**Hand-over after the customer visit: walking robot kit**

The customer is a hobby brand that has its kits made under contract. It wants a small servo-driven humanoid that walks on two legs and has gripping hands. Teenagers and adults will build it at home with simple hand tools, without soldering, and then program it. Plan for 20,000 a year. It is a middle-priced product, so cost matters, but it must not look or feel like a toy.

**What it must do**
- Walk, squat and turn round on a smooth table, indoors and dry. It will topple often.
- Bend its knees by at least 110°, raise a thigh at least 80° forward, and lift its arms sideways by at least 150°.
- Hold 50 g in each hand, in pieces up to 30 mm thick, and bring both hands together in front.
- Turn any unloaded joint through 90° in 0.4 s.
- Obey an infrared remote, and notice obstacles, sound, light and loss of balance.

**Limits**
- Standing height at most 350 mm, mass at most 1.7 kg.
- 6 V supply, at least 8 minutes of walking on a charge. The owner changes the battery without tools.
- One switch stops everything, and a fall on the back must not work it. A short circuit in a servo lead must shut the power off by itself.

**What it must fit**
- The brand's charger for five NiMH cells: 3.5 × 1.35 mm barrel plug, centre positive.
- Its RS-232 lead: 3.5 mm stereo plug.
- Both are plugged in with the covers on.

**The maker**
Our contract maker presses small metal goods and moulds plastics. It will pay for dedicated tools at this volume, but not for separate left and right tools for the limbs. Nothing may be trimmed or adjusted by hand on its line.

The designer's answer:

**What one leg has to carry**

1. **The single-leg stance sizes the joints.** I budget 1.42 kg, plus 0.1 kg in the hands. A leg below the hip servo is about 0.3 kg.
   - Hip roll: 1.22 kg × 9.81 × 34 mm = 0.41 N m.
   - Knee, 45 mm ahead of the load: 1.36 kg × 9.81 × 45 mm = 0.60 N m.
   - Hip pitch, leg held straight forward: 0.28 kg × 9.81 × 83 mm = 0.23 N m.
   - Shoulder, arm level: 0.05 kg × 9.81 × 138 mm for the load and 0.2 kg × 9.81 × 60 mm for the arm, 0.19 N m together. The elbow needs about half of that.

2. **One servo type for every joint.** A 0.4 N m servo fails at hip and knee. The chosen robot servo gives 0.73 N m at stall and 300°/s at 6 V, and weighs 52 g. Its steady torque is not published; I assume a third of stall, 0.25 N m. The arms stay under that. Hip and knee exceed it for the moments of a step, which is the main risk: on alternate steps hip roll still heats like a steady 0.41 × √½ = 0.29 N m, and a knee kept 45 mm ahead like 0.42 N m. The servo maker must confirm both, or these joints need a stronger servo. The ankle holds the load up to 0.73 / (1.52 × 9.81) = 49 mm ahead, a little short of the 56 mm to the toe; the gait must stay inside that reach.

**Eighteen axes within 350 mm**

3. **Five axes a leg, four an arm.** A leg has hip roll, hip pitch, knee, ankle pitch and ankle roll. A yaw servo standing on its axis would add 45 mm and make the robot about 362 mm high. Without it the robot turns by shuffling its feet.

4. **The elbow folds sideways.** An elbow parallel to the shoulder pitch looks more human, but leaves forward-reaching hands 144 mm apart. With this one the hands meet when both elbows turn in about 35°.

5. **The thigh is folded.** Two servos tail to tail in line need 60 mm. I want 56 mm between hip and knee, because a longer thigh loads the knee more. So both tails point forward, by 21° and 43°. That also keeps the shin clear of the knee servo at 125°.

6. **Battery and feet set the widths.** Two cells side by side measure 34.6 mm. With half a 20 mm servo on either side, the hips come to 55 mm apart. Foot covers 65 mm wide would then overlap by 10 mm, so each foot sits 6 mm outward, which leaves 2 mm between them.

**Brackets as bones**

7. **Sheet brackets over the servo cases.** Moulded limbs lose on room: a leg's cheek can be only 3.5 mm thick before the screw heads meet in the middle. Glass-filled nylon is about nine times less stiff than aluminium, so it would need 9 mm to match 1 mm of sheet in its plane.

8. **1 mm 5052-H32 aluminium.** At stall, the driven cheek bends at 730 N mm / 33 mm³ = 22 MPa across its holes, and the sheet yields near 190 MPa. Strength is not the issue; threads are. A drawn 0.8 mm collar on 1 mm sheet gives 4.5 turns of M2.

9. **Every kind of joint but one is held on both sides.** A ribbed horn drives one cheek, and an idler carries the other. A bracket on the horn alone would tilt the output with 15 N × 22.5 mm = 0.34 N m. Only the shoulder pitch overhangs, because its servo lies inside the torso; it sees 0.23 N m with the arm out sideways.

10. **Horn and idler.** The horn is PA6-GF30 for its 24-tooth spline; four screws carry 730 / (4 × 7.5) = 24 N each. The idler is acetal, because it runs on an axle, and floats 0.3 mm either way to take up bracket width.

11. **Roll and pitch brackets are screwed web to web.** One of each pair is 21.5 mm deep instead of 20. At 20 mm the raised thigh would strike the roll bracket's corner.

**A torso round the battery**

12. **Two frames, 34 mm apart, clamp the hip servos.** The shoulder servos hang between them in four equal mounts. The pack sits between a moulded liner and two foam strips, and a keel in the neck stops it when the robot is upside down. A hatch below hooks in at the front and takes two thumbscrews behind.

13. **ABS covers, 1.6 mm thick,** close chest and back. The switch knob ends 0.5 mm below the back's raised panel.

**Power and leads**

14. **Supply.** With all servos stalled (5 Ω each) and 0.15 Ω in the pack, 6 / (0.15 + 5/18) gives 14 A, under the 15 A fuse; fresh off the charger, at 7 V, it is 16 A, which such a fuse carries for hours. A short behind the power transistor may not open that fuse, so a trip cuts the 6 V rail below 3.55 V. A step-up converter keeps the logic alive above that.

15. **Leads.** Each servo has its own keyed lead. Leads run through clips up the outer side of the leg and the back of the arm, with free loops at hip and shoulder. Sensor leads pass behind the neck. Charger, PC and battery plugs enter from below.

**Making**
- Brackets, frames and hatch: progressive dies, 12 kinds, 30 pieces a robot. Holes, collars and countersinks are made before folding. Shin and upper arm are one part.
- Covers, head, visor, neck, battery liner, horns, idlers and knob: injection moulded, with the walls of covers and neck drafted along the opening direction. Head and ears are painted.
- Foam strips: die-cut. Thumbscrews: cold-headed, with rolled threads.
- Bought: servos, pack, sensors, gyro, connectors, clips and screws. Boards arrive soldered.

**Assembly and service**
1. Centre the servos; fit horns and idlers, except where a plate must pass under them first.
2. Join the cross brackets, then build feet, shins, thighs and arms.
3. On the rear frame, fix the liner, hip servos, top plate with head, and shoulder servos. Pegs locate top plate and mounts.
4. Close with the front frame; add chest, battery and hatch.
5. Hang the legs, then the arms; fit the controller, plug in the servo and sensor leads, screw on the back cover, and plug in the battery.
6. To change the pack, spread the legs, pull its plug and open the hatch.

**Check against the brief**
- Height: met, about 317 mm standing straight.
- Mass: met on paper. The budget is 1.42 kg of the 1.7 kg allowed, but the pieces may add up to nearer 1.53 kg, at which the knee needs 0.65 of its 0.73 N m; to be weighed.
- Knee 125°, thigh 90° forward, arm 170° sideways: met, against 110°, 80° and 150°. The arms must move away before a leg swings far out.
- Hands: met. The jaws' tips open to about 60 mm, and 0.25 N m at 49 mm grips with 5 N what weighs 0.5 N.
- Speed: met, 90° in 0.3 s.
- Walking, squatting and turning: to be tested, with servo temperature.
- Running time: to be tested; 1 Ah at an assumed 6 A is 10 minutes.
- Battery change: met with two thumbscrews. Charger and PC plugs: the sockets fit, but the cover lets in grips of only 8.5 and 8 mm; the customer must give theirs.
- Stop switch: met. In a fall only the 0.5 mm recess guards it: tolerances and the cover's give must add up to less, or the knob be shortened. There are no brakes, so the robot goes limp and drops.
- Short circuit: to be tested. With a flat pack, all servos stalled would also trip it.
- Remote, obstacles, sound, light, balance: a sensor for each; behaviour to be tested.
- Toppling: to be tested.
- Shared limb tools: met, no limb bracket is handed. No hand fitting: rests on 0.15 mm a side, to be proved on the first dies.
- Home building: met without soldering, but with some 350 screws it is slow.
- Look and feel: to be tested with buyers.
- Cost: not costed; quotes for servos and tools are needed before release.

design.py (build123d, millimetres) builds the pieces and their assembly, and ends with product, the parts list, where each made piece names the folder of its shop programs. Its other words: bodies: what moves as one, the first standing still; joins: how the copies of a body hold; joints: a tree, each at 0 in the pose drawn; flexible: thin and springy; cables: drawn only; order: each copy with the way it comes from, and how far; show: about six seconds of the product at work; yearly: how many are made in a year; spec: the ratings, loads, sizes and flows of such a product; drives: what moves each axis; tools: tool points with their payload; balances: it walks, flies, swims or balances. Part 1 of 3:

FILE: design.py
"""RoboZak RZ-1 hobby humanoid with grippers: 18 robot servos joined by stamped aluminium brackets."""

import functools
import itertools
import math

from build123d import *


# ---------------------------------------------------------------- skeleton (x to its right, y forward, z up)
HIP_X = 27.5  # hip roll axis from the middle
THIGH = 56  # hip pitch to knee
LINK = 48  # knee to ankle pitch, and shoulder roll to elbow
FOREARM = 60  # elbow to gripper
SHOULDER_Z = 65  # shoulder pitch axis above the hip roll axes
SHOULDER_X = 72  # shoulder roll axis from the middle
HIP_SERVO_LEAN = 21  # both thigh servos point their tails forward of the line from hip to knee
KNEE_SERVO_LEAN = 43

BOW = 17
POSE = {
    "left": {"hip roll": 2, "hip pitch": 12, "knee": 10, "shoulder pitch": 11, "shoulder roll": 15, "elbow": 16, "gripper": 0},
    "right": {"hip roll": 6, "hip pitch": 13, "knee": 16, "shoulder pitch": 3, "shoulder roll": 22, "elbow": 12, "gripper": 0},
}
RANGE = {  # rolls count outward, the elbow inward, pitches forward
    "hip roll": (-10, 80), "hip pitch": (-45, 90), "knee": (0, 125), "ankle pitch": (-60, 60), "ankle roll": (-25, 25),
    "shoulder pitch": (-90, 90), "shoulder roll": (0, 170), "elbow": (-90, 90), "gripper": (-5.5, 90),
}

# ---------------------------------------------------------------- sheet and screws
T = 1  # all brackets
BEND_R = 1
BEND_OUT = BEND_R + T
SCREW_D = 2
CLEAR_D = 2.2
WIDE_D = 2.4  # where a bend lies between two holes that must meet
SUNK_HEAD_D, SUNK_HEAD_H = 3, 0.6  # JCIS 10-70 No. 0 countersunk head, size 2: it lies flush under the horns' bosses
SUNK_D = 3.2  # its countersink
PEG_D, PEG_H = 2, 0.6  # half-sheared pegs locate the torso's pieces on each other
FIT = 0.15  # clearance a side between a bracket's cheeks and the servo; the screws draw the cheeks in
PILOT_D = 1.6
HEAD_D, HEAD_H = 3.5, 1.3  # JIS pan head, size 2
COLLAR_H = 0.8  # drawn and tapped M2 collars, as high as the metal gives: 4.5 turns, stronger than the screw
CENTRE_SCREW_D, CENTRE_PILOT_D, CENTRE_SCREW_L = 2.6, 2.1, 8
CENTRE_HEAD_D, CENTRE_HEAD_H = 5.2, 1.7
IDLER_SCREW_L, WASHER_D, WASHER_T, WASHER_HEAD_H = 6, 7.2, 0.5, 1.4  # the idler's screw has a low head with a washer formed on it
CASE_SCREW_L, CLIP_SCREW_L, SHELL_SCREW_L, MACHINE_SCREW_L = 5, 6, 6.5, 4
TAB_SCREW_L = 3  # ends inside its collar, short of the battery's bay
CLINCH_D, CLINCH_H, CLINCH_SHANK = 6.3, 1.5, 4.2  # self-clinching nut M3
THUMB_D, THUMB_H, THUMB_THREAD, THUMB_L = 6, 3, 3, 3.5
KNURL, KNURL_TEETH = 0.1, 20  # depth of the straight knurl on its head

# ---------------------------------------------------------------- servo: z is the output's axis, x runs to the tail
SERVO_NOSE, SERVO_TAIL, SERVO_W = 10, 30, 20
SERVO_HALF = 18  # case with shoulders
PLAIN_HALF = 17  # plain case, for plates that pass under the horn
FACE = 22.5  # horn, idler and shoulders from the middle
NOSE_R, CASE_CHAMFER = 2, 0.6  # the chamfer leads the case in between a bracket's cheeks
CASE_SEAMS, LABEL_Z = (-14.8, 4.5), -3.1
TAIL_LABEL, TAIL_RING_D, TAIL_RING_Z = (14, 10), 5, 12  # a recess and a round mark on the tail's end
SHOULDER_PLAN = [(13, -4), (19.5, -10), (30, -10), (30, 10), (19.5, 10), (13, 4)]
SCREW_IN = 3  # case screws from the case's sides
CASE_V = SERVO_W / 2 - SCREW_IN
TAIL_HOLES = [(SERVO_TAIL - SCREW_IN, v) for v in (-CASE_V, CASE_V)]
NOSE_HOLES = [(SCREW_IN - SERVO_NOSE, v) for v in (-CASE_V, CASE_V)]
SHOULDER_HOLES = [(16, 0), *TAIL_HOLES]
PORT_U, PORT_Z, PORT_DEPTH = 3, -13.5, 2  # where the lead leaves the side of the case
BOSS_D, BOSS_TOP = 9, 17.5  # collars of a plain case; the output stands on this height in every case
AXLE_D, AXLE_TOP = 6, 20.9  # idler's axle
SPLINE_D, SPLINE_ROOT, SPLINE_TEETH = 5.8, 5.3, 24  # Hitec 24-tooth spline
SPLINE_TOP, OUTPUT_L = 20.8, 5.5
HORN_D, HORN_T, HORN_RIBS = 20, 3, 48
HORN_HUB_D, HORN_HUB_Z = 8.6, BOSS_TOP + 0.2
IDLER_FLOAT = 0.3  # either way along its axle: it takes up the scatter of the bracket's width
IDLER_HUB_Z, IDLER_FLOOR = SERVO_HALF + IDLER_FLOAT, AXLE_TOP - IDLER_FLOAT
HORN_BOSS_D, HORN_BOSS_H = 4, 1  # under each screw, for a grip of two diameters
HORN_PCD = 15
HORN_HOLES = [(HORN_PCD / 2 * math.cos(k * math.pi / 2), HORN_PCD / 2 * math.sin(k * math.pi / 2)) for k in range(4)]
WEB_HOLES = [(a * HORN_PCD / math.sqrt(8), b * HORN_PCD / math.sqrt(8)) for a in (-1, 1) for b in (-1, 1)]

# ---------------------------------------------------------------- limb brackets
CHEEK_W, CHEEK_HOLE = 20, 10
CHEEK_IN, PLAIN_IN = FACE + FIT, PLAIN_HALF + FIT  # a cheek's inside from the middle: on horns or shoulders, and on a plain case
CHEEK_OUT, PLAIN_OUT = CHEEK_IN + T, PLAIN_IN + T
U_DEPTH = 20  # axis to the outside of a U bracket's web
DEEP_U = 21.5  # the same at hip pitch and ankle roll, where the servo's tail swings under the cross
U_LIP, U_LIP_HALF = 5, 20.3
CROSS = U_DEPTH + DEEP_U  # roll axis to pitch axis at hip and ankle
CASE_SIDE = SERVO_W / 2
WEB_V = CASE_SIDE + FIT - BEND_R  # where a channel's bend begins; its web stops the servo with the holes in line
LINK_WEB = (13.5, 34.5)
THIGH_WEB = (21, 45)
JAW_CORNER, JAW_SLANT, JAW_WEB, JAW_R, JAW_ROLL = (10.5, -25), 29, 18, 14, 82
THUMB_JAW_CORNER, THUMB_JAW_WEB, THUMB_JAW_R, THUMB_JAW_ROLL = (-20, -18.5), 12.5, 12, 100
JAW_CLOCK = 15  # the jaw sits one tooth of the spline round from the forearm
CLAW_TIP = 1.5  # the straight end of either tongue
FOREARM_TOP = FOREARM - 13

# ---------------------------------------------------------------- foot: origin on the ankle roll axis, x outward
SOLE_TOP = -11
FOOT_MID = 6
SOLE_HALF, SOLE_CORNER, SOLE_TIP, TIP_HALF = 30, 44, 56, 10.5
SOLE_RIM = 3.5
SOLE_FLANGE, FLANGE_RELIEF = (2 * FOOT_MID - SERVO_TAIL, SERVO_TAIL), 1.3
FLANGE_TOP, FLANGE_DIP, DIP_TOP = -3.5, (5.5, 16), -7
SOLE_TAIL, SOLE_NOSE = TAIL_HOLES[0], NOSE_HOLES[0]  # the ankle roll servo is screwed at both ends
SOLE_SPARE = [(SOLE_TAIL[0] - 8, -CASE_V), (SOLE_NOSE[0] - 8, -CASE_V)]
COVER_HALF, COVER_TOP, COVER_WALL = 32.5, -1, 1.5
COVER_WINDOW = (26, 31)
COVER_CREASE, COVER_RIM = 39, -4.5
HEEL_HALF, HEEL_TOP = 9.3, 4
DIMPLE_D, DIMPLE_H = 4.8, 1.5  # dimples that sink the cover's screws
FOOT_SCREWS = [(FOOT_MID + a * 16, b * 35.5) for a in (-1, 1) for b in (-1, 1)]

# ---------------------------------------------------------------- torso: (across, height) from the middle of the hip roll axes
FRAME_IN = PLAIN_HALF
FRAME_OUT = FRAME_IN + T
FRAME_HALF, FRAME_LOW, FRAME_TOP = 47.5, -10.5, 77.5
FRAME_SIDE = [(37.5, FRAME_LOW), (37.5, 23), (FRAME_HALF, 33.5)]
DECK_Z = FRAME_TOP - 2 * T  # underside of the top plate
RIB_HALF, RIB_OUT = 10, 22
SHOULDER_SERVO_X = SHOULDER_X - U_DEPTH - FACE
MOUNT_TAB = 3.5  # frame screws from the servo's faces
MOUNT_ROWS = (SHOULDER_Z + CASE_V, SHOULDER_Z - TAIL_HOLES[0][0])
MOUNT_SCREWS = [(s * (SHOULDER_SERVO_X + a * (PLAIN_HALF - MOUNT_TAB)), z) for s in (-1, 1) for a in (-1, 1) for z in MOUNT_ROWS]
MOUNT_PEG_Z = MOUNT_ROWS[0] - 5
MOUNT_PEGS = [(x, MOUNT_PEG_Z) for x, z in MOUNT_SCREWS if z == MOUNT_ROWS[0]]  # on the rear frame
HIP_SCREWS, HIP_SUNK = ([(s * HIP_X + v, u) for s in (-1, 1) for u, v in holes] for holes in (TAIL_HOLES, NOSE_HOLES))
DECK_SCREWS = [(s * x, 13) for s in (-1, 1) for x in (22.5, 42)]
DECK_PEGS = [(-32, 13), (32, 13)]  # on the top plate, under the rear frame's flanges
NECK_SCREWS = [(0, -12.3), (0, 12.3)]
CHEST_SCREW = (0, 2.5)  # the driver reaches it through the slot for the battery's lead
SENSOR_HOLES = [(-37.2, 60.5), (37.2, 60.5)]
TAB_SCREWS = [(-14.7, 8.4), (14.7, 8.4)]
TAB_HALF, TAB_LOW, TAB_TOP = 19.3, 5.7, 13.5  # the back cover's foot
THUMB_SCREWS = [(-9, -5.7), (9, -5.7)]
WELLS = [(-33, 81.4), (33, 81.4)]
WELL_MEET = 6  # chest bosses meet the back cover's wells this far forward
HATCH_HALF, HATCH_TONGUE, HATCH_SLOT_Z = 15.5, 6, -4.5
HATCH_SLOT_H = 2.4  # the tongue still finds it when the hatch is pressed up against the battery
HATCH_TOP = FRAME_LOW - BEND_R
LEAD_SLOT_W, LEAD_SLOT_TOP = 10, 5.5  # for the battery's lead
EYE_HALF, EYE_TOP = 11.5, 87
CELL_D, CELL_L, CELL_R = 17.3, 29.2, 1.5  # 2/3 A cells in their sleeve
GUIDE_T, GUIDE_TOP = 2.2, 31.5  # a plastic liner on the rear frame
GUIDE_HALF, GUIDE_FACE = HIP_X - CASE_SIDE - 0.1, FRAME_IN - GUIDE_T
FOAM_W, FOAM_L, FOAM_T, FOAM_R, FOAM_AT = 6, 28, 4, 1, (14.2, 11)  # two strips on the front frame, squeezed by 35 %

# ---------------------------------------------------------------- shells: (across, height, depth)
WALL = 1.6
SHELL_HALF, SHELL_TOP, SHELL_SEAM = 47.3, 85.4, -2
SHELL_RIM = FRAME_TOP + 0.5
BACK_DEPTH, BACK_GAP, TAB_T = 48, 39.5, 1.4
BLEND, LEAD_IN = 1, 0.3
# right halves of the outlines, from below upward; a pair gives a form's root and its top
BELLY = [(29.3, 10.7), (32.8, 29.8), (38.8, 32.8), (46.3, 50), (46.3, 60)]
BELLY_RECESS = [(23, 4), (30, 51.5)], [(17, 4), (24.3, 46.5)]
BREAST_SIDE, BREAST_CROWN = [(45.6, 50.3), (SHELL_HALF, 59)], [(45, 28.2), (67, 32), (90, 25)]
BREASTPLATE, BREASTPLATE_CROWN = ([(14, 37.8), (21.5, 78.6)], [(8.2, 45.3), (14.3, 77.8)]), [(35, 30), (62, 33.8), (85, 29)]
NECK_NOTCH = [(18.8, SHELL_TOP), (13.8, SHELL_RIM + 1.3)]
BACK_SIDE = [(25, 12.3), (SHELL_HALF + 0.4, 50)]
BACK_PROFILE = [(0, -9), (95, -9), (95, 22), (69.5, BACK_DEPTH), (18.5, BACK_DEPTH), (0, 27)]
BACK_PANEL, PANEL_H = [(17.8, 19.4), (17.8, 36), (25.6, 40), (25.6, 54.8), (18.6, 58), (18.6, 70)], 0.8
BLADE_PAD, PAD_H = [(33.8, 48.2), (43.3, 48.2), (45.6, 54), (45.6, 67.7), (33.8, 67.7)], 0.7
LOUVRE_AT, LOUVRE, LOUVRE_PITCH = (39.8, 57.8), (8.5, 1.6), 3.6
SWITCH_WINDOW = (-17, -2, 15.3, 36)
PIP_D, PIP_DEPTH, PIP_BELOW = 1.4, 0.3, 5  # a dimple in the slope below each screw well
CELL_AT, CELL_TOP = (37.2, 62), 34.5  # light cell in the left breast
POD_X, POD_Y, POD_TOP, POD_FRONT = 33.5, 91.3, 100, 28
LENS_PITCH, LENS_RIM_D, LENS_RIM_H = 7, 8.2, 0.8
NECK_D, NECK_TOP, NECK_LOW = 18, 86.5, 38.5
HEAD_WALL, HEAD_SEAM = 1.8, -4.5
HEAD_ROWS = [  # height, half width, front, back
    (84, 17.4, 23.5, -17), (89, 15.2, 22.8, -16.4), (94, 13.9, 22.6, -15.8), (99, 13.6, 22.4, -15.1),
    (104, 13.1, 21.3, -14.3), (108, 12, 19.2, -13.3), (112, 9.3, 15.5, -11.2), (115, 6, 11, -8.6),
]
HEAD_LOW, HEAD_TOP, HEAD_STRIP = 86, 113.5, 4.6
HEAD_SCREWS = [(-8.2, 107.3), (8.2, 107.3)]
FLOOR_SCREWS, FLOOR_T, SPIGOT_D, SPIGOT_H = [(-5.2, 0), (5.2, 0)], 3, 4.2, 1.9  # the head's floor on the neck
NECK_RIB_X, NECK_RIB_T, NECK_RIB_TOP, NECK_PLAY = 7, 1.4, 50, 0.3  # ribs steady the neck's lower end
KEEL_T = 1.3  # a rib across the neck's mouth stops the battery
EAR_AT, EAR_SEAT, EAR_D, EAR_H, EAR_BOSS = (98.6, 2), 12.9, 11, 4, 2
CHANNEL_HALF, CHANNEL_LOW, CHANNEL_DEPTH = 4.8, 107, 0.6  # runs over brow and crown
SPINE, SPINE_H = [(3.4, HEAD_LOW + 0.8), (4.1, 107.5, 3)], 0.5  # down the nape
NAPE_GROOVE = [(4.6, 100), (5, 100), (5.3, 110), (4.4, 110)]  # from the crown's slot down either side of it
FLUTES, FLUTE_W, FLUTE_TOP = (8.5, 12), 1.8, 93.5  # in the skirt, on either side of it
VISOR_BAND = [(4.8, 91.3), (15, 96.5), (15, 103.3), (4.8, 107.6)]
VISOR_END = 9
CROWN_SLOPE, RECEIVER_AT = 2, 8.5  # the flat of the crown falls toward the brow
VISOR_PEGS = [(0, 93.2), (0, 105.6)]
LEDS = [(x, y) for x in (-5.5, 0, 5.5) for y in (96.8, 102)]
LED_BOARD = (17.6, 90, 104.6, 12)  # width, lower and upper edge, depth of its front
LED_BOARD_T = 1
LED_SCREWS, LED_PADS = [(-6.2, 92.6), (6.2, 92.6)], [(-1, 92.6), (1, 92.6)]

# ---------------------------------------------------------------- controller, seen from behind
BOARD_W, BOARD_LOW, BOARD_TOP, BOARD_T = 50, 15, 75, 1.6
STANDOFF, STANDOFF_TAP = 4, 3
BOARD_Z = FRAME_OUT + STANDOFF
BOARD_FACE = BOARD_Z + BOARD_T
BOARD_SCREWS = [(x, y) for x in (-22, 22) for y in (32.5, 70.5)]
PITCH = 2.54
SERVO_PORTS, SERVO_HEADER_AT = 12, (19.75, 51.5)
SENSOR_PORTS, SENSOR_HEADER_AT = 8, (0, 59.8)
HEADER_BASE, PLUG_H, PLUG_POCKET = 2.5, 14, 2
SHROUD_T, SHROUD_H, PLUG_KEY = 0.8, 8.5, (1, 0.7)  # the key is the rib of a Futaba J plug, at the signal pole
KEY_Y = (PLUG_KEY[1] - PITCH + 0.1) / 2
MOUTH_Y = 14.6  # the three sockets open downward, through the back cover's underside
CHARGE_AT, SOCKET_AT, JACK_AT = (-11, MOUTH_Y), (1, MOUTH_Y), (13, MOUTH_Y)
CHARGE_GRIP, JACK_GRIP = 8.5, 8  # the holes for their plugs
CHARGE_PIN = 1.3  # centre pin
CHARGE_MOUTH = 3.9  # opening for the plug
CHARGE_WIDE = 6.4  # body width
CHARGE_HIGH = 6.5  # height of the front block
CHARGE_BLOCK = 2.5  # length of the front block
CHARGE_LEN = 11.5  # body length
CHARGE_FRONT = 10.8  # from the origin to the front face
CHARGE_AXIS = 3.6  # the plug's axis above the board
CHARGE_DEEP = 8.5  # depth that the plug enters
CHARGE_SLEEVE = 5  # from the origin forward to the sleeve's terminal
CHARGE_SIDE = [3.3, 2.5]  # the switch's terminal: sideways, forward
CHARGE_TAB = [1.6, 0.3, 3]  # terminals: width, thickness, length below the board
JACK_WIDE = 6.1  # body width
JACK_LEN = 12.1  # body length
JACK_HIGH = 5  # body height
JACK_AXIS = 2.5  # the plug's axis above the board
JACK_NOSE = 5  # nose diameter
JACK_NOSE_L = 2  # nose length
JACK_BORE = 3.6  # bore for the plug
JACK_REACH = 14.5  # depth that the plug enters, from the nose's end
JACK_TAGS = [[2.3, 3.2], [2.3, 10.2], [-2.3, 11.3]]  # terminals, as [x, y]
JACK_TAG = [0.3, 1.2, 2.5]  # terminal: size along x, along y, length below the board
JACK_PEGS = [[0, 1.6], [0, 8.6]]  # locating pegs, as [x, y]
JACK_PEG = 1.1  # peg diameter
XT_W, XT_H, XT_L, XT_WALL, XT_DEEP, XT_GRIP = 10.2, 5.2, 9, 0.7, 6, 5.5  # battery connector, XT30
XT_PITCH, XT_PIN, XT_LEGS = 5, 2, 13.1
SWITCH_AT, SWITCH_BODY, SWITCH_TRAVEL = (-9.5, 32.7), (7, 12.7, 8), 3
STEM, STEM_TOP, STEM_SLOT = 3, 15, 2  # the switch's square stem: its side, its top above the board, and its depth in the case
KNOB_W, KNOB_ENDS, KNOB_SOCKET, KNOB_GRIP = 6.4, (-6.7, 3.2), 6.5, 0.08  # the knob's ends from the stem; its socket is that much tight
LUG_T = 2.6  # the finger lug, at the knob's lower end
KNOB_TOP = BACK_DEPTH + PANEL_H - 0.5  # a fingertip reaches it in the window, and a fall on the back does not
FUSE_AT, FUSE_HOLDER, FUSE_BODY, FUSE_PITCH = (3.2, 33.7), (16, 6.7, 7.5), (10.9, 3.8, 8.8), 8.1  # mini blade fuse, ISO 8820-3
CHARGE_PINS, CHARGE_HOLE = [(x, CHARGE_FRONT - ahead) for x, ahead in ((0, 0), (0, CHARGE_SLEEVE), CHARGE_SIDE)], 1.9  # centre pin, sleeve, switch
JACK_PINS, JACK_HOLE = [(x, y + JACK_NOSE_L) for x, y in reversed(JACK_TAGS)], 1.6  # tip, ring, sleeve
JACK_SEATS, JACK_SEAT_D = [(x, y + JACK_NOSE_L) for x, y in JACK_PEGS], 1.2
XT_PINS, XT_HOLE = [(s * XT_PITCH / 2, XT_LEGS) for s in (-1, 1)], 1.9  # minus, plus
HOLDER_PINS, HOLDER_HOLE = [(a * 4.96, b * 1.7) for a in (-1, 1) for b in (1, -1)], 1.78  # Keystone 3568

# ---------------------------------------------------------------- leads
WIRE = 1.2  # each of a flat lead's three cores
BATTERY_WIRE = 2.3  # 18 AWG in silicone
CLIP_W, CLIP_T, CLIP_REACH = 4.5, 0.5, 7.5
CLIP_ROOM, CLIP_LOW, CLIP_DEEP = 8, 3.8, 6.4
WAIST = (43.5, -26, 15)  # where the leads from a leg are tied together
HANKS = {"left": (61, 35, 33, 0, 31, 36), "right": (59, 33, 19, 20, 27, 28)}  # the tie's place and lean; how far the loops hang and rise
FOREARM_CLIP, SHOULDER_CLIP = 45, 18  # degrees that these clips are turned toward the torso
CABLE_TIE_BUNDLE = 14  # diameter of the bundle that it is drawn round
CABLE_TIE_W = 2.5  # strap width
CABLE_TIE_T = 1  # strap thickness
CABLE_TIE_HEAD_L = 5  # head length, along the strap
CABLE_TIE_HEAD_W = 4.7  # width over all, across the head or its screw eye
CABLE_TIE_HEAD_H = 3.6  # head height, outward from the bundle
CABLE_TIE_HOLE = 0  # screw hole in the eye, 0 without one
CABLE_TIE_EYE_T = 0  # thickness of the eye, 0 without one
LEG_TIE_BUNDLE = 8.5  # diameter of the bundle that it is drawn round
LEG_TIE_W = 2.5  # strap width
LEG_TIE_T = 1  # strap thickness
LEG_TIE_HEAD_L = 5  # head length, along the strap
LEG_TIE_HEAD_W = 4.7  # width over all, across the head or its screw eye
LEG_TIE_HEAD_H = 3.6  # head height, outward from the bundle
LEG_TIE_HOLE = 0  # screw hole in the eye, 0 without one
LEG_TIE_EYE_T = 0  # thickness of the eye, 0 without one


# ================================================================ modelling helpers
def both(half):
    """The outline whose right half is given, from below upward."""
    return [*half, *((-x, y) for x, y in reversed(half))]


def turned(point, degrees, about=(0, 0)):
    """The point turned about the origin, then moved to about."""
    c, s = math.cos(math.radians(degrees)), math.sin(math.radians(degrees))
    return (about[0] + point[0] * c - point[1] * s, about[1] + point[0] * s + point[1] * c)


def shrunk(outline, by):
    """An anticlockwise outline with each side moved inward."""
    corners = []
    for before, here, after in zip([outline[-1], *outline], outline, [*outline[1:], outline[0]]):
        a, b = (Vector(here) - Vector(before)).normalized(), (Vector(after) - Vector(here)).normalized()
        reach = by / (1 + a.dot(b))
        corners.append((here[0] - (a.Y + b.Y) * reach, here[1] + (a.X + b.X) * reach))
    return corners


def between(low, z0, high, z1):
    """The solid from one outline at z0 to another at z1."""
    return Solid.make_loft([Wire.make_polygon([(x, y, z) for x, y in outline]) for outline, z in ((low, z0), (high, z1))], ruled=True)


def drafted(outline, z0, z1, draft, inset=0.0):
    """A prism that narrows by its draft from z0 to z1, with its sides moved in by inset."""
    inset /= math.cos(math.radians(draft))
    return between(shrunk(outline, inset), z0, shrunk(outline, inset + abs(z1 - z0) * math.tan(math.radians(draft))), z1)


def oblong(x0, x1, y0, y1):
    return [(x0, y0), (x1, y0), (x1, y1), (x0, y1)]


def post(at, d, z0, z1, draft=0.5):
    """A round boss or core pin, d across at z1 and wider toward z0."""
    grow = abs(z1 - z0) * math.tan(math.radians(draft))
    return Solid.make_cone(d / 2 + grow, d / 2, abs(z1 - z0), Plane((*at, z0), z_dir=(0, 0, z1 - z0)))


def across(profile, half=60):
    """A side view, given as (y, z), drawn out along x."""
    return Solid.extrude(Face(Wire.make_polygon([(-half, y, z) for y, z in profile])), (2 * half, 0, 0))


def crowned(start, crown, end, inset=0.0, floor=-10, half=60):
    """All that lies under an arc of the side view."""
    arc = Edge.make_three_point_arc(*((-half, y, z - inset) for y, z in (start, crown, end)))
    skirt = Wire.make_polygon([arc @ 1, (-half, end[0], floor), (-half, start[0], floor), arc @ 0], close=False)
    return Solid.extrude(Face(Wire([arc, *skirt.edges()])), (2 * half, 0, 0))


def bend(centre, axis, start, length, angle=90, radius=BEND_R):
    """A bend in the sheet: it leaves start and turns about axis; centre is the middle of its length."""
    centre, axis, start = Vector(centre), Vector(axis), Vector(start)
    section = [centre + axis * (a * length / 2) + start * r for a, r in ((-1, radius), (1, radius), (1, radius + T), (-1, radius + T))]
    return Solid.revolve(Face(Wire.make_polygon(section)), angle, Axis(centre, axis))


def rounded(outline, radius=1.0, holes=(), d=CLEAR_D):
    """A sketch of the outline with its screw holes; a corner may carry its own radius as a third number, and 0 leaves it sharp."""
    with BuildSketch() as sketch:
        Polygon(*[corner[:2] for corner in outline], align=None)
        for corner in outline:
            if r := (corner[2] if len(corner) > 2 else radius):
                fillet(sketch.vertices().sort_by_distance((*corner[:2], 0))[0], r)
        if holes:
            with Locations(*holes):
                Circle(d / 2, mode=Mode.SUBTRACT)
    return sketch.sketch


def mirrored(half):
    """As both(), for corners that carry radii."""
    return [*half, *((-x, *rest) for x, *rest in reversed(half))]


def toothed(outer, root, count):
    return [turned(((outer if k % 2 == 0 else root) / 2, 0), 180 * k / count) for k in range(2 * count)]


def horn_holes(at=(0, 0)):
    """The holes of a cheek that lies on a horn or an idler."""
    with BuildSketch() as holes:
        with Locations(at):
            Circle(CHEEK_HOLE / 2)
            with Locations(*HORN_HOLES):
                Circle(CLEAR_D / 2)
    return holes.sketch


def collar(at, way):
    """A drawn collar standing on the sheet at that point; its thread is cut out afterwards."""
    return Solid.make_cylinder((SCREW_D + T) / 2, COLLAR_H, Plane(at, z_dir=way))


def half_shear(at, way):
    """A peg that stands on the sheet at that point, and the pit that it leaves in the other face."""
    face = Plane(at, z_dir=way)
    return Solid.make_cylinder(PEG_D / 2, PEG_H, face), Solid.make_cylinder(PEG_D / 2, PEG_H, face.offset(-T))


def countersink(at, way):
    """The room for a countersunk head in the sheet's face at that point; way points into the sheet."""
    return Solid.make_cone(SUNK_D / 2, CLEAR_D / 2, (SUNK_D - CLEAR_D) / 2, Plane(at, z_dir=way))


def channel(cheek, half, web):
    """Two cheeks, half from the middle, and the web that joins them along y = WEB_V from web[0] to web[1]."""
    with BuildPart() as part:
        for z in (half, -half - T):
            extrude(Pos(0, 0, z) * cheek, T, dir=(0, 0, 1))
        middle, length = sum(web) / 2, web[1] - web[0]
        for s in (-1, 1):
            add(bend((middle, WEB_V, s * (half - BEND_R)), (s, 0, 0), (0, 1, 0), length))
        with Locations((middle, WEB_V + BEND_R + T / 2, 0)):
            Box(length, T, 2 * (half - BEND_R))
    return part.part


# ================================================================ stamped brackets
def fork(depth):
    """A U bracket with two lips. z is the joint's axis; the web lies toward +x.
    It slides over horn and idler with FIT a side, and is screwed to both."""
    root, flat = depth - BEND_OUT, CHEEK_IN - BEND_R
    lip_root = CHEEK_W / 2 - BEND_R
    with BuildPart() as bracket:
        with BuildSketch(Plane.XY.offset(CHEEK_IN), Plane.XY.offset(-CHEEK_OUT)):
            Circle(CHEEK_W / 2)
            Rectangle(root, CHEEK_W, align=(Align.MIN, Align.CENTER))
            add(horn_holes(), mode=Mode.SUBTRACT)
        extrude(amount=T)
        with BuildSketch(Plane.YZ.offset(depth - T)):
            Rectangle(CHEEK_W, 2 * flat)
            Rectangle(CHEEK_W, 2 * U_LIP_HALF, mode=Mode.SUBTRACT)
            Rectangle(2 * lip_root, 2 * U_LIP_HALF)
            with GridLocations(2 * lip_root + 1, U_LIP_HALF + flat, 2, 2):  # bend reliefs
                Rectangle(2, flat - U_LIP_HALF, mode=Mode.SUBTRACT)
            with GridLocations(1, U_LIP_HALF + flat, 1, 2):
                Rectangle(2 * lip_root - 1, flat - U_LIP_HALF)
            Circle(CHEEK_HOLE / 2, mode=Mode.SUBTRACT)
            with Locations(*WEB_HOLES, (0, HORN_PCD / 2), (0, -HORN_PCD / 2)):
                Circle(CLEAR_D / 2, mode=Mode.SUBTRACT)
            with GridLocations(12, 25, 2, 2):
                Circle(0.9, mode=Mode.SUBTRACT)
        extrude(amount=T)
        for s in (-1, 1):
            add(bend((root, 0, s * flat), (0, -s, 0), (1, 0, 0), CHEEK_W))
            add(bend((root, s * lip_root, 0), (0, 0, s), (1, 0, 0), 2 * U_LIP_HALF))
        lip = rounded([(root, -U_LIP_HALF, 0), (root, U_LIP_HALF, 0), (depth - U_LIP, U_LIP_HALF), (depth - U_LIP, -U_LIP_HALF)], 1.5)
        for y in (CHEEK_W / 2 + T, -CHEEK_W / 2):
            extrude(Plane.XZ.offset(-y) * lip, T, dir=(0, -1, 0))
    return bracket.part


def make_u_bracket():
    """At shoulder roll, hip roll and ankle pitch."""
    return fork(U_DEPTH)


def make_deep_bracket():
    """At hip pitch and ankle roll."""
    return fork(DEEP_U)


def make_link():
    """Shin and upper arm: on the shoulders of the servo at the origin, and on the horn and idler of the next."""
    near, far = LINK_WEB
    with BuildSketch() as cheek:
        add(rounded([(near, WEB_V, 0), (near, -1.5), (21, -CASE_SIDE), (LINK, -CASE_SIDE, 0), (LINK, CASE_SIDE, 0), (far + 4, CASE_SIDE), (far, WEB_V, 0)], 2))
        with Locations((LINK, 0)):
            Circle(CHEEK_W / 2)
        add(horn_holes((LINK, 0)), mode=Mode.SUBTRACT)
        with Locations(*SHOULDER_HOLES):
            Circle(CLEAR_D / 2, mode=Mode.SUBTRACT)
    return channel(cheek.sketch, CHEEK_IN, LINK_WEB)


def on_knee_servo(point):
    """A point of the knee servo, in the hip pitch servo's plan."""
    knee = turned((THIGH, 0), -HIP_SERVO_LEAN)
    return turned((point[0], -point[1]), 180 - HIP_SERVO_LEAN - KNEE_SERVO_LEAN, knee)


def make_thigh():
    """Holds the hip pitch servo (at the origin) and the knee servo tail to tail."""
    near = LINK_WEB[0]
    with BuildSketch() as cheek:
        add(rounded([(THIGH_WEB[0], WEB_V, 0), (18.7, WEB_V), (near, 3.5), (near, -3.5), (19.5, -CASE_SIDE), (SERVO_TAIL, -CASE_SIDE),
                     on_knee_servo((near, -7)), on_knee_servo((near, 3.5)), on_knee_servo((19.5, CASE_SIDE)),
                     on_knee_servo((SERVO_TAIL - 0.5, CASE_SIDE)), (THIGH_WEB[1], WEB_V, 0)], 1.5))
        with Locations(*SHOULDER_HOLES, *map(on_knee_servo, SHOULDER_HOLES)):
            Circle(CLEAR_D / 2, mode=Mode.SUBTRACT)
    return channel(cheek.sketch, CHEEK_IN, THIGH_WEB)


def claw(cheek, half, corner, heading, side, web, radius, roll):
    """Two cheeks, a web from corner along heading, and its tongue rolled to that side (1 is left)."""
    along, inward = Vector(turned((1, 0), heading)), Vector(turned((0, side), heading))
    start, flat = Vector(corner), half - BEND_R
    middle = start + along * (web / 2)
    with BuildPart() as part:
        for z in (half, -half - T):
            extrude(Pos(0, 0, z) * cheek, T, dir=(0, 0, 1))
        for s in (-1, 1):
            add(bend(middle + inward * BEND_OUT + Vector(0, 0, s * flat), along * (-s * side), -inward, web))
        with Locations(Location(middle + inward * (T / 2), heading)):
            Box(web, T, 2 * flat)
        centre, curl = start + along * web + inward * radius, roll - math.degrees(CLAW_TIP / radius)
        add(bend(centre, (0, 0, side), -inward, 2 * flat, curl, radius - T))
        with Locations(Location(centre, heading + side * curl) * Pos(CLAW_TIP / 2, side * (T / 2 - radius))):
            Box(CLAW_TIP, T, 2 * flat)
    return part.part


def claw_edge(corner, heading, side, web, radius, roll):
    """Along a claw's back: where its cheek begins, meets the tongue's curve, passes its middle and ends."""
    centre = turned((web, side * radius), heading, corner)
    on_curve = lambda angle: turned((0, -side * radius), heading + side * angle, centre)
    first = math.degrees(math.acos(1 - BEND_OUT / radius))
    return turned((0, side * BEND_OUT), heading, corner), on_curve(first), on_curve((first + roll) / 2), on_curve(roll)


JAW = (JAW_CORNER, -90 - JAW_SLANT, -1, JAW_WEB, JAW_R, JAW_ROLL)
THUMB_JAW = (THUMB_JAW_CORNER, -90, 1, THUMB_JAW_WEB, THUMB_JAW_R, THUMB_JAW_ROLL)


def make_jaw():
    """The moving jaw. Origin on the gripper's axis, x outward, y up the forearm."""
    heel, first, middle, tip = claw_edge(*JAW)
    throat = turned((CHEEK_W / 2, 0), 228)
    with BuildSketch() as cheek:
        with BuildLine():
            Polyline((CHEEK_W / 2, 0), (heel[0] + 0.8, heel[1] + 1.4), heel, first)
            ThreePointArc(first, middle, tip)
            ThreePointArc(tip, (-16.8, -44.9), (-15.6, -43.6))
            ThreePointArc((-15.6, -43.6), (-5.2, -39), (-0.8, -28))
            ThreePointArc((-0.8, -28), (-1.7, -16.5), throat)
            ThreePointArc(throat, (0, CHEEK_W / 2), (CHEEK_W / 2, 0))
        make_face()
        add(horn_holes(), rotation=JAW_CLOCK, mode=Mode.SUBTRACT)
    return claw(cheek.sketch, CHEEK_IN, *JAW)


FOREARM_HOLES = [*((v, u) for u, v in TAIL_HOLES), *((v, FOREARM - u) for u, v in TAIL_HOLES)]
FOREARM_SUNK = [(v, u) for u, v in NOSE_HOLES]


def make_forearm():
    """Holds the elbow and gripper servos tail to tail and ends in the fixed jaw; coordinates as for the jaw."""
    heel, first, middle, tip = claw_edge(*THUMB_JAW)
    side, gap = SERVO_W / 2, BOSS_D + 0.2
    with BuildSketch() as cheek:
        with BuildLine():
            FilletPolyline((-1.5, -SERVO_NOSE), (side, -SERVO_NOSE), (side, FOREARM_TOP), (-side, FOREARM_TOP), (-side, 3), (heel[0] - 0.6, heel[1] + 1.6), radius=1)
            Polyline((heel[0] - 0.6, heel[1] + 1.6), heel, first)
            ThreePointArc(first, middle, tip)
            ThreePointArc(tip, (-5, -41.4), (-5.7, -39.8))
            ThreePointArc((-5.7, -39.8), (-9.4, -34), (-10, -27))
            ThreePointArc((-10, -27), (-7, -18), (-1.5, -SERVO_NOSE))
        make_face()
        with Locations((side, 0)):  # under the horn the hole opens to the side, so that the servo slides in
            SlotCenterToCenter(2 * side, gap, mode=Mode.SUBTRACT)
        with Locations(*FOREARM_HOLES, *FOREARM_SUNK):
            Circle(CLEAR_D / 2, mode=Mode.SUBTRACT)
    with BuildPart() as forearm:
        add(claw(cheek.sketch, PLAIN_IN, *THUMB_JAW))
        for at, s in itertools.product(FOREARM_SUNK, (-1, 1)):
            add(countersink((*at, s * PLAIN_OUT), (0, 0, -s)), mode=Mode.SUBTRACT)
    return forearm.part


def make_sole():
    """Two flanges, folded up from its window, hold the servo at nose and tail; the case's collars lie in their saddles."""
    (inner, outer), (dip_from, dip_to), root = SOLE_FLANGE, FLANGE_DIP, PLAIN_IN + BEND_OUT
    flat, low, axis_z = SOLE_HALF - BEND_OUT, SOLE_TOP - T, SOLE_TOP + BEND_R
    with BuildSketch() as flange:
        add(rounded([(inner, axis_z, 0), (outer, axis_z, 0), (outer, FLANGE_TOP), (dip_to + 1, FLANGE_TOP), (dip_to - 1.5, DIP_TOP), (dip_from + 2.5, DIP_TOP),
                     (dip_from, FLANGE_TOP), (inner, FLANGE_TOP)], 2, [SOLE_TAIL, SOLE_NOSE, *SOLE_SPARE]))
        Circle(BOSS_D / 2 + 0.1, mode=Mode.SUBTRACT)
    with BuildPart() as sole:
        with BuildSketch(Plane.XY.offset(low)):
            with Locations((FOOT_MID, 0)):
                add(rounded(mirrored([(TIP_HALF, -SOLE_TIP), (flat, -SOLE_CORNER - 2, 0), (flat, SOLE_CORNER + 2, 0), (TIP_HALF, SOLE_TIP)]), 3))
                Rectangle(outer - inner, 2 * root, mode=Mode.SUBTRACT)
                with GridLocations(outer - inner + FLANGE_RELIEF, 1, 2, 1):  # bend reliefs
                    SlotOverall(2 * (root + T), FLANGE_RELIEF, rotation=90, mode=Mode.SUBTRACT)
        extrude(amount=T)
        rim = rounded([(-SOLE_CORNER, axis_z, 0), (SOLE_CORNER, axis_z, 0), (SOLE_CORNER, low + SOLE_RIM + T), (-SOLE_CORNER, low + SOLE_RIM + T)])
        for s in (-1, 1):
            add(bend((FOOT_MID, s * root, axis_z), (-s, 0, 0), (0, 0, -1), outer - inner))
            extrude(Plane.XZ.offset(-s * PLAIN_IN) * flange.sketch, T, dir=(0, s, 0))
            add(countersink((SOLE_NOSE[0], s * PLAIN_OUT, SOLE_NOSE[1]), (0, -s, 0)), mode=Mode.SUBTRACT)
            add(bend((FOOT_MID + s * flat, 0, axis_z), (0, -s, 0), (0, 0, -1), 2 * SOLE_CORNER))
            extrude(Plane.YZ.offset(FOOT_MID + s * SOLE_HALF) * rim, T, dir=(-s, 0, 0))
        with Locations(*[(x, y, SOLE_TOP) for x, y in FOOT_SCREWS]):
            Cone(DIMPLE_D / 2 + DIMPLE_H, DIMPLE_D / 2, DIMPLE_H, align=(Align.CENTER, Align.CENTER, Align.MIN))
        with Locations(*[(x, y, low) for x, y in FOOT_SCREWS]):
            Cone(DIMPLE_D / 2 + DIMPLE_H, DIMPLE_D / 2, DIMPLE_H, align=(Align.CENTER, Align.CENTER, Align.MIN), mode=Mode.SUBTRACT)
            Cylinder(CLEAR_D / 2, 4 * DIMPLE_H, mode=Mode.SUBTRACT)
    return sole.part


def make_shoulder_mount():
    """Lies on either face of a shoulder servo, in that servo's coordinates; its flanges take the frames' screws and the rear frame's pegs."""
    flat, root = FRAME_IN - BEND_OUT, PLAIN_HALF - BEND_R
    nose, tail, tip = -SERVO_NOSE - 0.2, SERVO_TAIL + 1, PLAIN_HALF - MOUNT_TAB - 3
    rows, peg = [SHOULDER_Z - z for z in MOUNT_ROWS], SHOULDER_Z - MOUNT_PEG_Z
    with BuildPart() as mount:
        with BuildSketch(Plane.XY.offset(PLAIN_HALF)):
            Polygon(*oblong(nose, tail, -flat, flat), align=None)
            Circle(BOSS_D / 2 + 0.2, mode=Mode.SUBTRACT)
            with Locations(*TAIL_HOLES, *NOSE_HOLES):
                Circle(CLEAR_D / 2, mode=Mode.SUBTRACT)
        extrude(amount=T)
        for at in NOSE_HOLES:
            add(countersink((*at, PLAIN_HALF + T), (0, 0, -1)), mode=Mode.SUBTRACT)
        flange = rounded([(nose, root, 0), (nose, tip), (peg + 3, tip), (peg + 3, root - 2), (rows[1] - 4, root - 2), (rows[1] - 4, tip), (tail, tip), (tail, root, 0)],
                         holes=[(peg, PLAIN_HALF - MOUNT_TAB)])
        for s in (-1, 1):
            add(bend(((nose + tail) / 2, s * flat, root), (-s, 0, 0), (0, 0, 1), tail - nose))
            extrude(Plane.XZ.offset(-s * FRAME_IN) * flange, T, dir=(0, -s, 0))
            for u in rows:
                add(collar((u, s * (FRAME_IN - T), PLAIN_HALF - MOUNT_TAB), (0, -s, 0)))
        with BuildSketch(Plane.XZ):
            with Locations(*[(u, PLAIN_HALF - MOUNT_TAB) for u in rows]):
                Circle(SCREW_D / 2)
        extrude(amount=FRAME_IN, both=True, mode=Mode.SUBTRACT)
    return mount.part


def frame_plate():
    """What both frames share, seen from outside: the outline, the servos' holes and two flanges over the top plate."""
    left, right, root = 12.5, 46, FRAME_IN - BEND_R
    with BuildPart() as plate:
        with BuildSketch(Plane.XY.offset(FRAME_IN)):
            add(rounded(mirrored([*FRAME_SIDE, (FRAME_HALF, DECK_Z, 0)]), 2))
            with Locations((-HIP_X, 0), (HIP_X, 0)):
                Circle(BOSS_D / 2 + 0.2, mode=Mode.SUBTRACT)
            with Locations(*HIP_SCREWS, *HIP_SUNK):
                Circle(CLEAR_D / 2, mode=Mode.SUBTRACT)
            with Locations(*MOUNT_SCREWS):
                Circle(WIDE_D / 2, mode=Mode.SUBTRACT)
        extrude(amount=T)
        for at in HIP_SUNK:
            add(countersink((*at, FRAME_OUT), (0, 0, -1)), mode=Mode.SUBTRACT)
        for s in (-1, 1):
            add(bend((s * (left + right) / 2, DECK_Z, root), (-1, 0, 0), (0, 0, 1), right - left))
            flange = rounded([(s * left, root, 0), (s * right, root, 0), (s * right, 9.7), (s * (left + 3), 9.7), (s * left, 12.7)], 1, [hole for hole in DECK_SCREWS if hole[0] * s > 0], WIDE_D)
            extrude(Plane.XZ.offset(-FRAME_TOP) * flange, T, dir=(0, -1, 0))
    return plate.part


def make_front_frame():
    foot, crest = RIB_HALF + BEND_R, RIB_HALF - BEND_OUT
    middle, length = (FRAME_LOW + DECK_Z) / 2, DECK_Z - FRAME_LOW
    with BuildPart() as frame:
        add(frame_plate())
        with Locations((0, middle, FRAME_IN)):
            Box(2 * foot, length + 2, 4 * T, mode=Mode.SUBTRACT)
        for s in (-1, 1):  # the rib down the middle
            add(bend((s * foot, middle, FRAME_OUT + BEND_R), (0, s, 0), (0, 0, -1), length))
            add(bend((s * crest, middle, RIB_OUT - BEND_OUT), (0, s, 0), (0, 0, 1), length))
            with Locations((s * (RIB_HALF - T / 2), middle, (FRAME_IN + RIB_OUT) / 2)):
                Box(T, length, RIB_OUT - FRAME_IN - 2 * BEND_OUT)
        with Locations((0, middle, RIB_OUT - T / 2)):
            Box(2 * crest, length, T)
        with BuildSketch(Plane.XY.offset(FRAME_IN - T)):
            Polygon(*oblong(2 - crest, crest - 2, 41, 65.5), align=None)  # the opening stays on the crest
            for s in (-1, 1):
                with Locations((s * 22.3, 54)):
                    RectangleRounded(14, 24.5, 1.5)
                with Locations((s * 13.3, 53), (s * 29.5, 32), (s * 17, 30.5), (s * 35, 31)):
                    Circle(0.9)
                with Locations((s * 5, 36)):
                    Circle(1.6)
            with Locations(*SENSOR_HOLES):
                Circle(2)
            with Locations(CHEST_SCREW):
                Circle(CLEAR_D / 2)
            with Locations((0, HATCH_SLOT_Z)):
                RectangleRounded(2 * HATCH_TONGUE + 0.8, HATCH_SLOT_H, 0.5)
        extrude(amount=RIB_OUT - FRAME_IN + 2 * T, mode=Mode.SUBTRACT)
    return frame.part


def lead_slot():
    """Open below, so that the battery's lead rises in it as the pack goes in."""
    with BuildSketch() as slot:
        with Locations((0, FRAME_LOW)):
            SlotOverall(2 * (LEAD_SLOT_TOP - FRAME_LOW), LEAD_SLOT_W, rotation=90)
    return slot.sketch


def make_rear_frame():
    with BuildPart() as frame:
        add(frame_plate())
        for x, y in TAB_SCREWS + BOARD_SCREWS:
            add(collar((x, y, FRAME_IN), (0, 0, -1)))
        with Locations(*[(x, y, FRAME_IN) for x, y in TAB_SCREWS + BOARD_SCREWS]):
            Cylinder(SCREW_D / 2, 4 * T, mode=Mode.SUBTRACT)
        with BuildSketch(Plane.XY.offset(FRAME_IN)):
            add(lead_slot())
            with Locations(*THUMB_SCREWS):  # for self-clinching nuts M3
                Circle(CLINCH_SHANK / 2)
            with Locations((-33, 53), (33, 53)):  # for the shoulder servos' leads
                RectangleRounded(11, 22, 2)
        extrude(amount=T, mode=Mode.SUBTRACT)
        for at in MOUNT_PEGS:
            peg, pit = half_shear((*at, FRAME_IN), (0, 0, -1))
            add(peg)
            add(pit, mode=Mode.SUBTRACT)
        with BuildSketch(Plane.XZ.offset(-FRAME_TOP)):
            with Locations(*DECK_PEGS):
                Circle(CLEAR_D / 2)
        extrude(amount=T, mode=Mode.SUBTRACT)
    return frame.part


def make_top_plate():
    """In the torso's coordinates; a lifting eye stands at each end."""
    end, half, axis_z = FRAME_HALF - BEND_R, FRAME_IN - BEND_R - 0.2, DECK_Z + BEND_OUT
    tapped = [(x, s * y) for x, y in DECK_SCREWS for s in (-1, 1)]
    with BuildPart() as plate:
        with BuildSketch(Plane.XY.offset(DECK_Z)):
            add(rounded(mirrored([(end, -half), (end, half)])))
            Circle(NECK_D / 2 + 0.4, mode=Mode.SUBTRACT)
            with Locations((-29, 0), (29, 0)):
                RectangleRounded(24, 14, 1, mode=Mode.SUBTRACT)
            with Locations(*NECK_SCREWS):
                Circle(CLEAR_D / 2, mode=Mode.SUBTRACT)
        extrude(amount=T)
        eye = rounded(mirrored([(EYE_HALF, axis_z, 0), (EYE_HALF, axis_z + 1.5, 1.5), (EYE_HALF - 3.5, EYE_TOP)]), 4) - rounded(oblong(-5, 5, 80, 84.5), 2)
        for s in (-1, 1):
            add(bend((s * end, 0, axis_z), (0, -s, 0), (0, 0, -1), 2 * EYE_HALF))
            extrude(Plane.YZ.offset(s * FRAME_HALF) * eye, T, dir=(s, 0, 0))
        for x, y in tapped:
            add(collar((x, y, DECK_Z), (0, 0, -1)))
        with Locations(*[(x, y, DECK_Z) for x, y in tapped]):
            Cylinder(SCREW_D / 2, 4 * T, mode=Mode.SUBTRACT)
        for x, depth in DECK_PEGS:
            peg, pit = half_shear((x, -depth, DECK_Z + T), (0, 0, 1))
            add(peg)
            add(pit, mode=Mode.SUBTRACT)
    return plate.part

def make_hatch():
    """In the torso's coordinates: its tongue hooks into the front frame, and two thumbscrews hold its flange."""
    nose = RIB_OUT - T - 0.2 - BEND_OUT
    knuckle = (nose + BEND_OUT + BEND_R, HATCH_SLOT_Z - T / 2 - BEND_R)
    with BuildPart() as hatch:
        with BuildSketch(Plane.XY.offset(HATCH_TOP - T)):
            add(rounded(mirrored([(HATCH_HALF, -FRAME_IN, 0), (HATCH_HALF, FRAME_OUT - 0.5, 2), (HATCH_TONGUE, FRAME_OUT - 0.5, 0.5), (HATCH_TONGUE, nose, 0)])))
        extrude(amount=T)
        add(bend((0, -FRAME_IN, FRAME_LOW), (-1, 0, 0), (0, 0, -1), 2 * HATCH_HALF))
        flange = rounded(mirrored([(HATCH_HALF, FRAME_LOW, 0), (HATCH_HALF, -2, 4), (4.5, -2, 1.5), (4.5, -8.3, 3)]), 1, THUMB_SCREWS, THUMB_THREAD + 0.4)
        extrude(Plane.XZ.offset(FRAME_OUT) * flange, T, dir=(0, -1, 0))
        add(bend((0, nose, FRAME_LOW), (1, 0, 0), (0, 0, -1), 2 * HATCH_TONGUE))
        with Locations((0, nose + BEND_R + T / 2, (FRAME_LOW + knuckle[1]) / 2)):
            Box(2 * HATCH_TONGUE, T, knuckle[1] - FRAME_LOW)
        add(bend((0, *knuckle), (-1, 0, 0), (0, -1, 0), 2 * HATCH_TONGUE))
        with BuildSketch(Plane.XY.offset(HATCH_SLOT_Z - T / 2)):  # the tongue's corners are cut off, as a lead-in
            Polygon(*both([(HATCH_TONGUE, knuckle[0]), (HATCH_TONGUE, knuckle[0] + 0.5), (HATCH_TONGUE - 1, knuckle[0] + 1.5)]), align=None)
        extrude(amount=T)
    return hatch.part


def make_battery_pad():
    """Self-adhesive foam, as cut."""
    with BuildPart() as pad:
        with BuildSketch():
            RectangleRounded(FOAM_W, FOAM_L, FOAM_R)
        extrude(amount=FOAM_T)
    return pad.part


# ================================================================ mouldings
def wheel(hub_z, bore):
    """What horn and idler share: the ribbed disc with its hub and four pilot holes."""
    with BuildPart() as disc:
        with BuildSketch(Plane.XY.offset(FACE - HORN_T)):
            Polygon(*toothed(HORN_D + 0.2, HORN_D - 0.7, HORN_RIBS), align=None)
            with Locations(*HORN_HOLES):
                Circle(PILOT_D / 2, mode=Mode.SUBTRACT)
        extrude(amount=HORN_T)
        with Locations((0, 0, FACE)):  # a lead-in for the bracket's fork
            Cone(HORN_D / 2 - 2 * LEAD_IN + HORN_T, HORN_D / 2 - 2 * LEAD_IN, HORN_T, align=(Align.CENTER, Align.CENTER, Align.MAX), mode=Mode.INTERSECT)
        with BuildSketch(Plane.XY.offset(FACE - HORN_T)):
            with Locations(*HORN_HOLES):
                Circle(HORN_BOSS_D / 2)
                Circle(PILOT_D / 2, mode=Mode.SUBTRACT)
        extrude(amount=-HORN_BOSS_H)
        with BuildSketch(Plane.XY.offset(hub_z)):
            Circle(HORN_HUB_D / 2)
        extrude(amount=FACE - HORN_T - hub_z)
        with Locations((0, 0, hub_z)):  # a lead-in for the spline or the axle
            Cone(bore / 2 + LEAD_IN, bore / 2 + LEAD_IN - 1, 1, align=(Align.CENTER, Align.CENTER, Align.MIN), mode=Mode.SUBTRACT)
    return disc.part


def make_horn():
    """Its Hitec 24-tooth spline is a push fit on the output, and the centre screw draws it down on the output's end.
    At stall its 2.8 mm of full teeth bear 16 MPa, and the floor under the screw 21 MPa where an arm hangs on it alone."""
    with BuildPart() as horn:
        add(wheel(HORN_HUB_Z, SPLINE_ROOT))
        with BuildSketch(Plane.XY.offset(HORN_HUB_Z)):
            Polygon(*toothed(SPLINE_D, SPLINE_ROOT, SPLINE_TEETH), align=None)
        extrude(amount=SPLINE_TOP - HORN_HUB_Z, mode=Mode.SUBTRACT)
        Cylinder(CENTRE_SCREW_D / 2 + 0.1, 2 * FACE, mode=Mode.SUBTRACT)
        with BuildSketch(Plane.XY.offset(FACE)):  # a tick toward each screw hole, to set the horn by
            with PolarLocations(CHEEK_HOLE / 2 - 1, 4):
                Rectangle(1.4, 0.6)
        extrude(amount=-0.2, mode=Mode.SUBTRACT)
    return horn.part


def make_idler():
    """Runs on the case's axle with 0.2 of play; the washer head of the axle's screw lies in its recess and keeps it on."""
    with BuildPart() as idler:
        add(wheel(IDLER_HUB_Z, AXLE_D + 0.2))
        with Locations((0, 0, FACE)):
            CounterBoreHole(AXLE_D / 2 + 0.1, WASHER_D / 2 + 0.3, FACE - IDLER_FLOOR)
    return idler.part


def guide_pockets(grow=0.0):
    """Blind pockets that sit over the collars of the back cover's screws."""
    return [post(at, SCREW_D + T + 0.4 + 2 * grow, FRAME_IN, FRAME_IN - COLLAR_H - 0.2 - grow) for at in TAB_SCREWS]


def make_battery_guide():
    """Lines the rear frame, seen from behind: it keeps collars, screws and nuts from the cells, its ramp leads the pack in,
    and its sides set the hip roll servos upright."""
    with BuildPart() as guide:
        with BuildSketch(Plane.XY.offset(GUIDE_FACE)):
            add(rounded(oblong(-GUIDE_HALF, GUIDE_HALF, FRAME_LOW, GUIDE_TOP), 1))
            add(lead_slot(), mode=Mode.SUBTRACT)
            with Locations(*THUMB_SCREWS):
                Circle(CLINCH_D / 2 + 0.15, mode=Mode.SUBTRACT)
            with Locations(*[(x / 2, y) for x, y in THUMB_SCREWS]):
                Rectangle(THUMB_SCREWS[1][0], CLINCH_D + 0.3, mode=Mode.SUBTRACT)
        extrude(amount=GUIDE_T)
        add(across([(FRAME_LOW, FRAME_IN - 0.6), (FRAME_LOW, GUIDE_FACE), (FRAME_LOW + 1.3, GUIDE_FACE)]), mode=Mode.SUBTRACT)
        for pocket in guide_pockets():
            add(pocket, mode=Mode.SUBTRACT)
    return guide.part


def foot_body(inset=0.0):
    """The foot cover's form about its own middle: a low faceted block with a round heel."""
    low = SOLE_TOP - bool(inset)
    base = both([(TIP_HALF, -SOLE_TIP), (COVER_HALF, -SOLE_CORNER + 1), (COVER_HALF, SOLE_CORNER - 1), (TIP_HALF, SOLE_TIP)])
    top = both([(TIP_HALF - 1.8, -SOLE_TIP + 4.4), (COVER_HALF - 2, -COVER_CREASE + 0.2), (COVER_HALF - 2, COVER_CREASE - 0.2), (TIP_HALF - 1.8, SOLE_TIP - 4.4)])
    crest = COVER_TOP - inset
    with BuildPart() as heel:
        with BuildSketch(Plane.XZ.offset(COVER_WINDOW[1] - 3)):
            with BuildLine():
                half = HEEL_HALF - inset
                arch = ThreePointArc((half, COVER_TOP + 1 - inset * 0.6), (0, HEEL_TOP - inset), (-half, COVER_TOP + 1 - inset * 0.6))
                Polyline(arch @ 1, (-half - 0.4, low), (half + 0.4, low), arch @ 0)
            make_face()
        extrude(amount=SOLE_TIP)
        lean = 4.4 / (COVER_TOP - SOLE_TOP)
        add(across([(inset * 1.1 - SOLE_TIP + lean * (low - SOLE_TOP), low), (0, low), (0, 9), (inset * 1.1 - SOLE_TIP + lean * (9 - SOLE_TOP), 9)]), mode=Mode.INTERSECT)
    with BuildPart() as body:
        stretch = (low - SOLE_TOP) / (COVER_TOP - SOLE_TOP)
        skirt = [(a + (c - a) * stretch, b + (d - b) * stretch) for (a, b), (c, d) in zip(base, top)]
        add(between(shrunk(skirt, inset * 1.1), low, shrunk(top, inset * 1.1), COVER_TOP))
        add(across(both([(SOLE_TIP + 1, low - 1), (SOLE_TIP + 1, crest - 7.5), (COVER_CREASE - inset * 0.2, crest)])), mode=Mode.INTERSECT)
        add(heel.part)
    return body.part


def foot_window(low=SOLE_TOP):
    x, y = COVER_WINDOW
    return drafted(oblong(-x, x, -y, y), HEEL_TOP + 2, low, 1)


def foot_notches():
    """The ends of the sole's rims show in these notches."""
    return [drafted(oblong(s * (SOLE_HALF - 1) - 1.3, s * (SOLE_HALF - 1) + 1.3, -SOLE_TIP, SOLE_TIP), SOLE_TOP - 0.1, SOLE_TOP + SOLE_RIM + 0.3, 1) for s in (-1, 1)]


def make_foot_cover():
    """Origin under the ankle's middle line, FOOT_MID outward of the roll axis; the heel is at -y."""
    seat = SOLE_TOP + DIMPLE_H
    with BuildPart() as cover:
        add(foot_body())
        add(foot_body(COVER_WALL), mode=Mode.SUBTRACT)
        x, y = COVER_WINDOW  # a rim hangs down round the window
        add(drafted(oblong(-x, x, -y, y), HEEL_TOP, COVER_RIM, 1, -COVER_WALL) & foot_body(COVER_WALL / 2))
        add(foot_window(), mode=Mode.SUBTRACT)
        for x, y in FOOT_SCREWS:
            add(post((x - FOOT_MID, y), 4.2, COVER_TOP - COVER_WALL / 2, seat))
            add(post((x - FOOT_MID, y), PILOT_D, seat, COVER_TOP - COVER_WALL), mode=Mode.SUBTRACT)
        for notch in foot_notches():
            add(notch, mode=Mode.SUBTRACT)
    return cover.part


def shoulder_outline(lower):
    """The top of chest shell and back cover, with the notch for the neck, over the given lower right half."""
    return both([*lower, (SHELL_HALF, SHELL_TOP), *NECK_NOTCH])


def behind_frame(depth):
    """The room that the frames take: all under the shells' rim, back from depth."""
    return across([(-30, depth), (SHELL_RIM, depth), (SHELL_RIM + 0.9, -8), (-30, -8)])


def blended(form, edges, inset):
    """The form with those edges rounded, half as much inside the shell as outside."""
    return form.solid().fillet(BLEND / 2 if inset else BLEND, edges)


def chest_body(inset=0.0):
    """The chest's form, seen from the front; with an inset, the room inside it."""
    start, back = FRAME_OUT - 3, SHELL_SEAM - bool(inset)
    belly = drafted(both(BELLY), start, 32, 5, inset)
    belly &= across([(0, 0), (70, 0), (70, 30.3 - inset), (0, 23.6 - inset)])
    recess = between(shrunk(both(BELLY_RECESS[0]), -inset * 0.4), 31, shrunk(both(BELLY_RECESS[1]), -inset * 0.4), 23 - inset)
    recess &= across([(0, 21.9 - inset), (70, 28 - inset), (70, 40), (0, 40)])
    breasts = drafted(shoulder_outline(BREAST_SIDE), back, 36, 1.2, inset) & crowned(*BREAST_CROWN, inset)
    breasts = blended(breasts, [edge for edge in breasts.edges() if edge.bounding_box().min.Z > FRAME_OUT and abs(edge.center().X) > SHELL_HALF - 4], inset)
    foot = shrunk(both(BREASTPLATE[0]), inset * 1.3)
    panel = between(foot, 24, shrunk(both(BREASTPLATE[1]), inset * 1.3), 35) + between(shrunk(foot, -0.1), 20, foot, 24)
    panel &= crowned(*BREASTPLATE_CROWN, inset)
    crotch = between(shrunk(both([(13.6, -11.3 - 3 * inset), (18, 11), (14, 34.5)]), inset), start, shrunk(both([(10, -10.5 - 3 * inset), (10.1, 11), (10.2, 30.5)]), inset), 31)
    crotch &= across([(-20, 0), (40, 0), (40, 30.8 - inset), (-20, 26 - inset)])
    with BuildPart() as body:
        add(belly - recess)
        for form in (breasts, panel, crotch):
            add(form)
        for s in (-1, 1):
            pod = [(s * x, y) for x, y in ((19.5, 79), (46.8, 79), (46.6, POD_TOP - 2), (44.6, POD_TOP), (23.5, POD_TOP), (21.3, POD_TOP - 2))][::s]
            pod = drafted(pod, back, 32, 2.5, inset) & across([(70, -5), (105, -5), (105, POD_FRONT - 3 - inset), (70, POD_FRONT + 2.5 - inset)])
            add(blended(pod, [edge for edge in pod.edges() if edge.center().Z > 0 and edge.center().Y > SHELL_TOP], inset))
            x, y = CELL_AT
            add(drafted(oblong(s * x - 7.3, s * x + 7.3, y - 8, y + 8), 28, CELL_TOP - 0.8 - inset, 32, inset))
        if not inset:
            add(behind_frame(FRAME_OUT), mode=Mode.SUBTRACT)
    return body.part


def neck_gap(z0, z1):
    return drafted(oblong(-13.7, 13.7, 70, 90), z0, z1, 0.6)


def pod_recess(s):
    """A pod's bevelled window, with a small arch in the middle of its sill."""
    window = drafted(oblong(s * POD_X - 10, s * POD_X + 10, POD_Y - 4.6, POD_Y + 4.6), POD_FRONT + 1, POD_FRONT - 2, 15)
    return window - post((s * POD_X, POD_Y - 6.9), 6, POD_FRONT - 2.1, POD_FRONT + 1.1, 10)
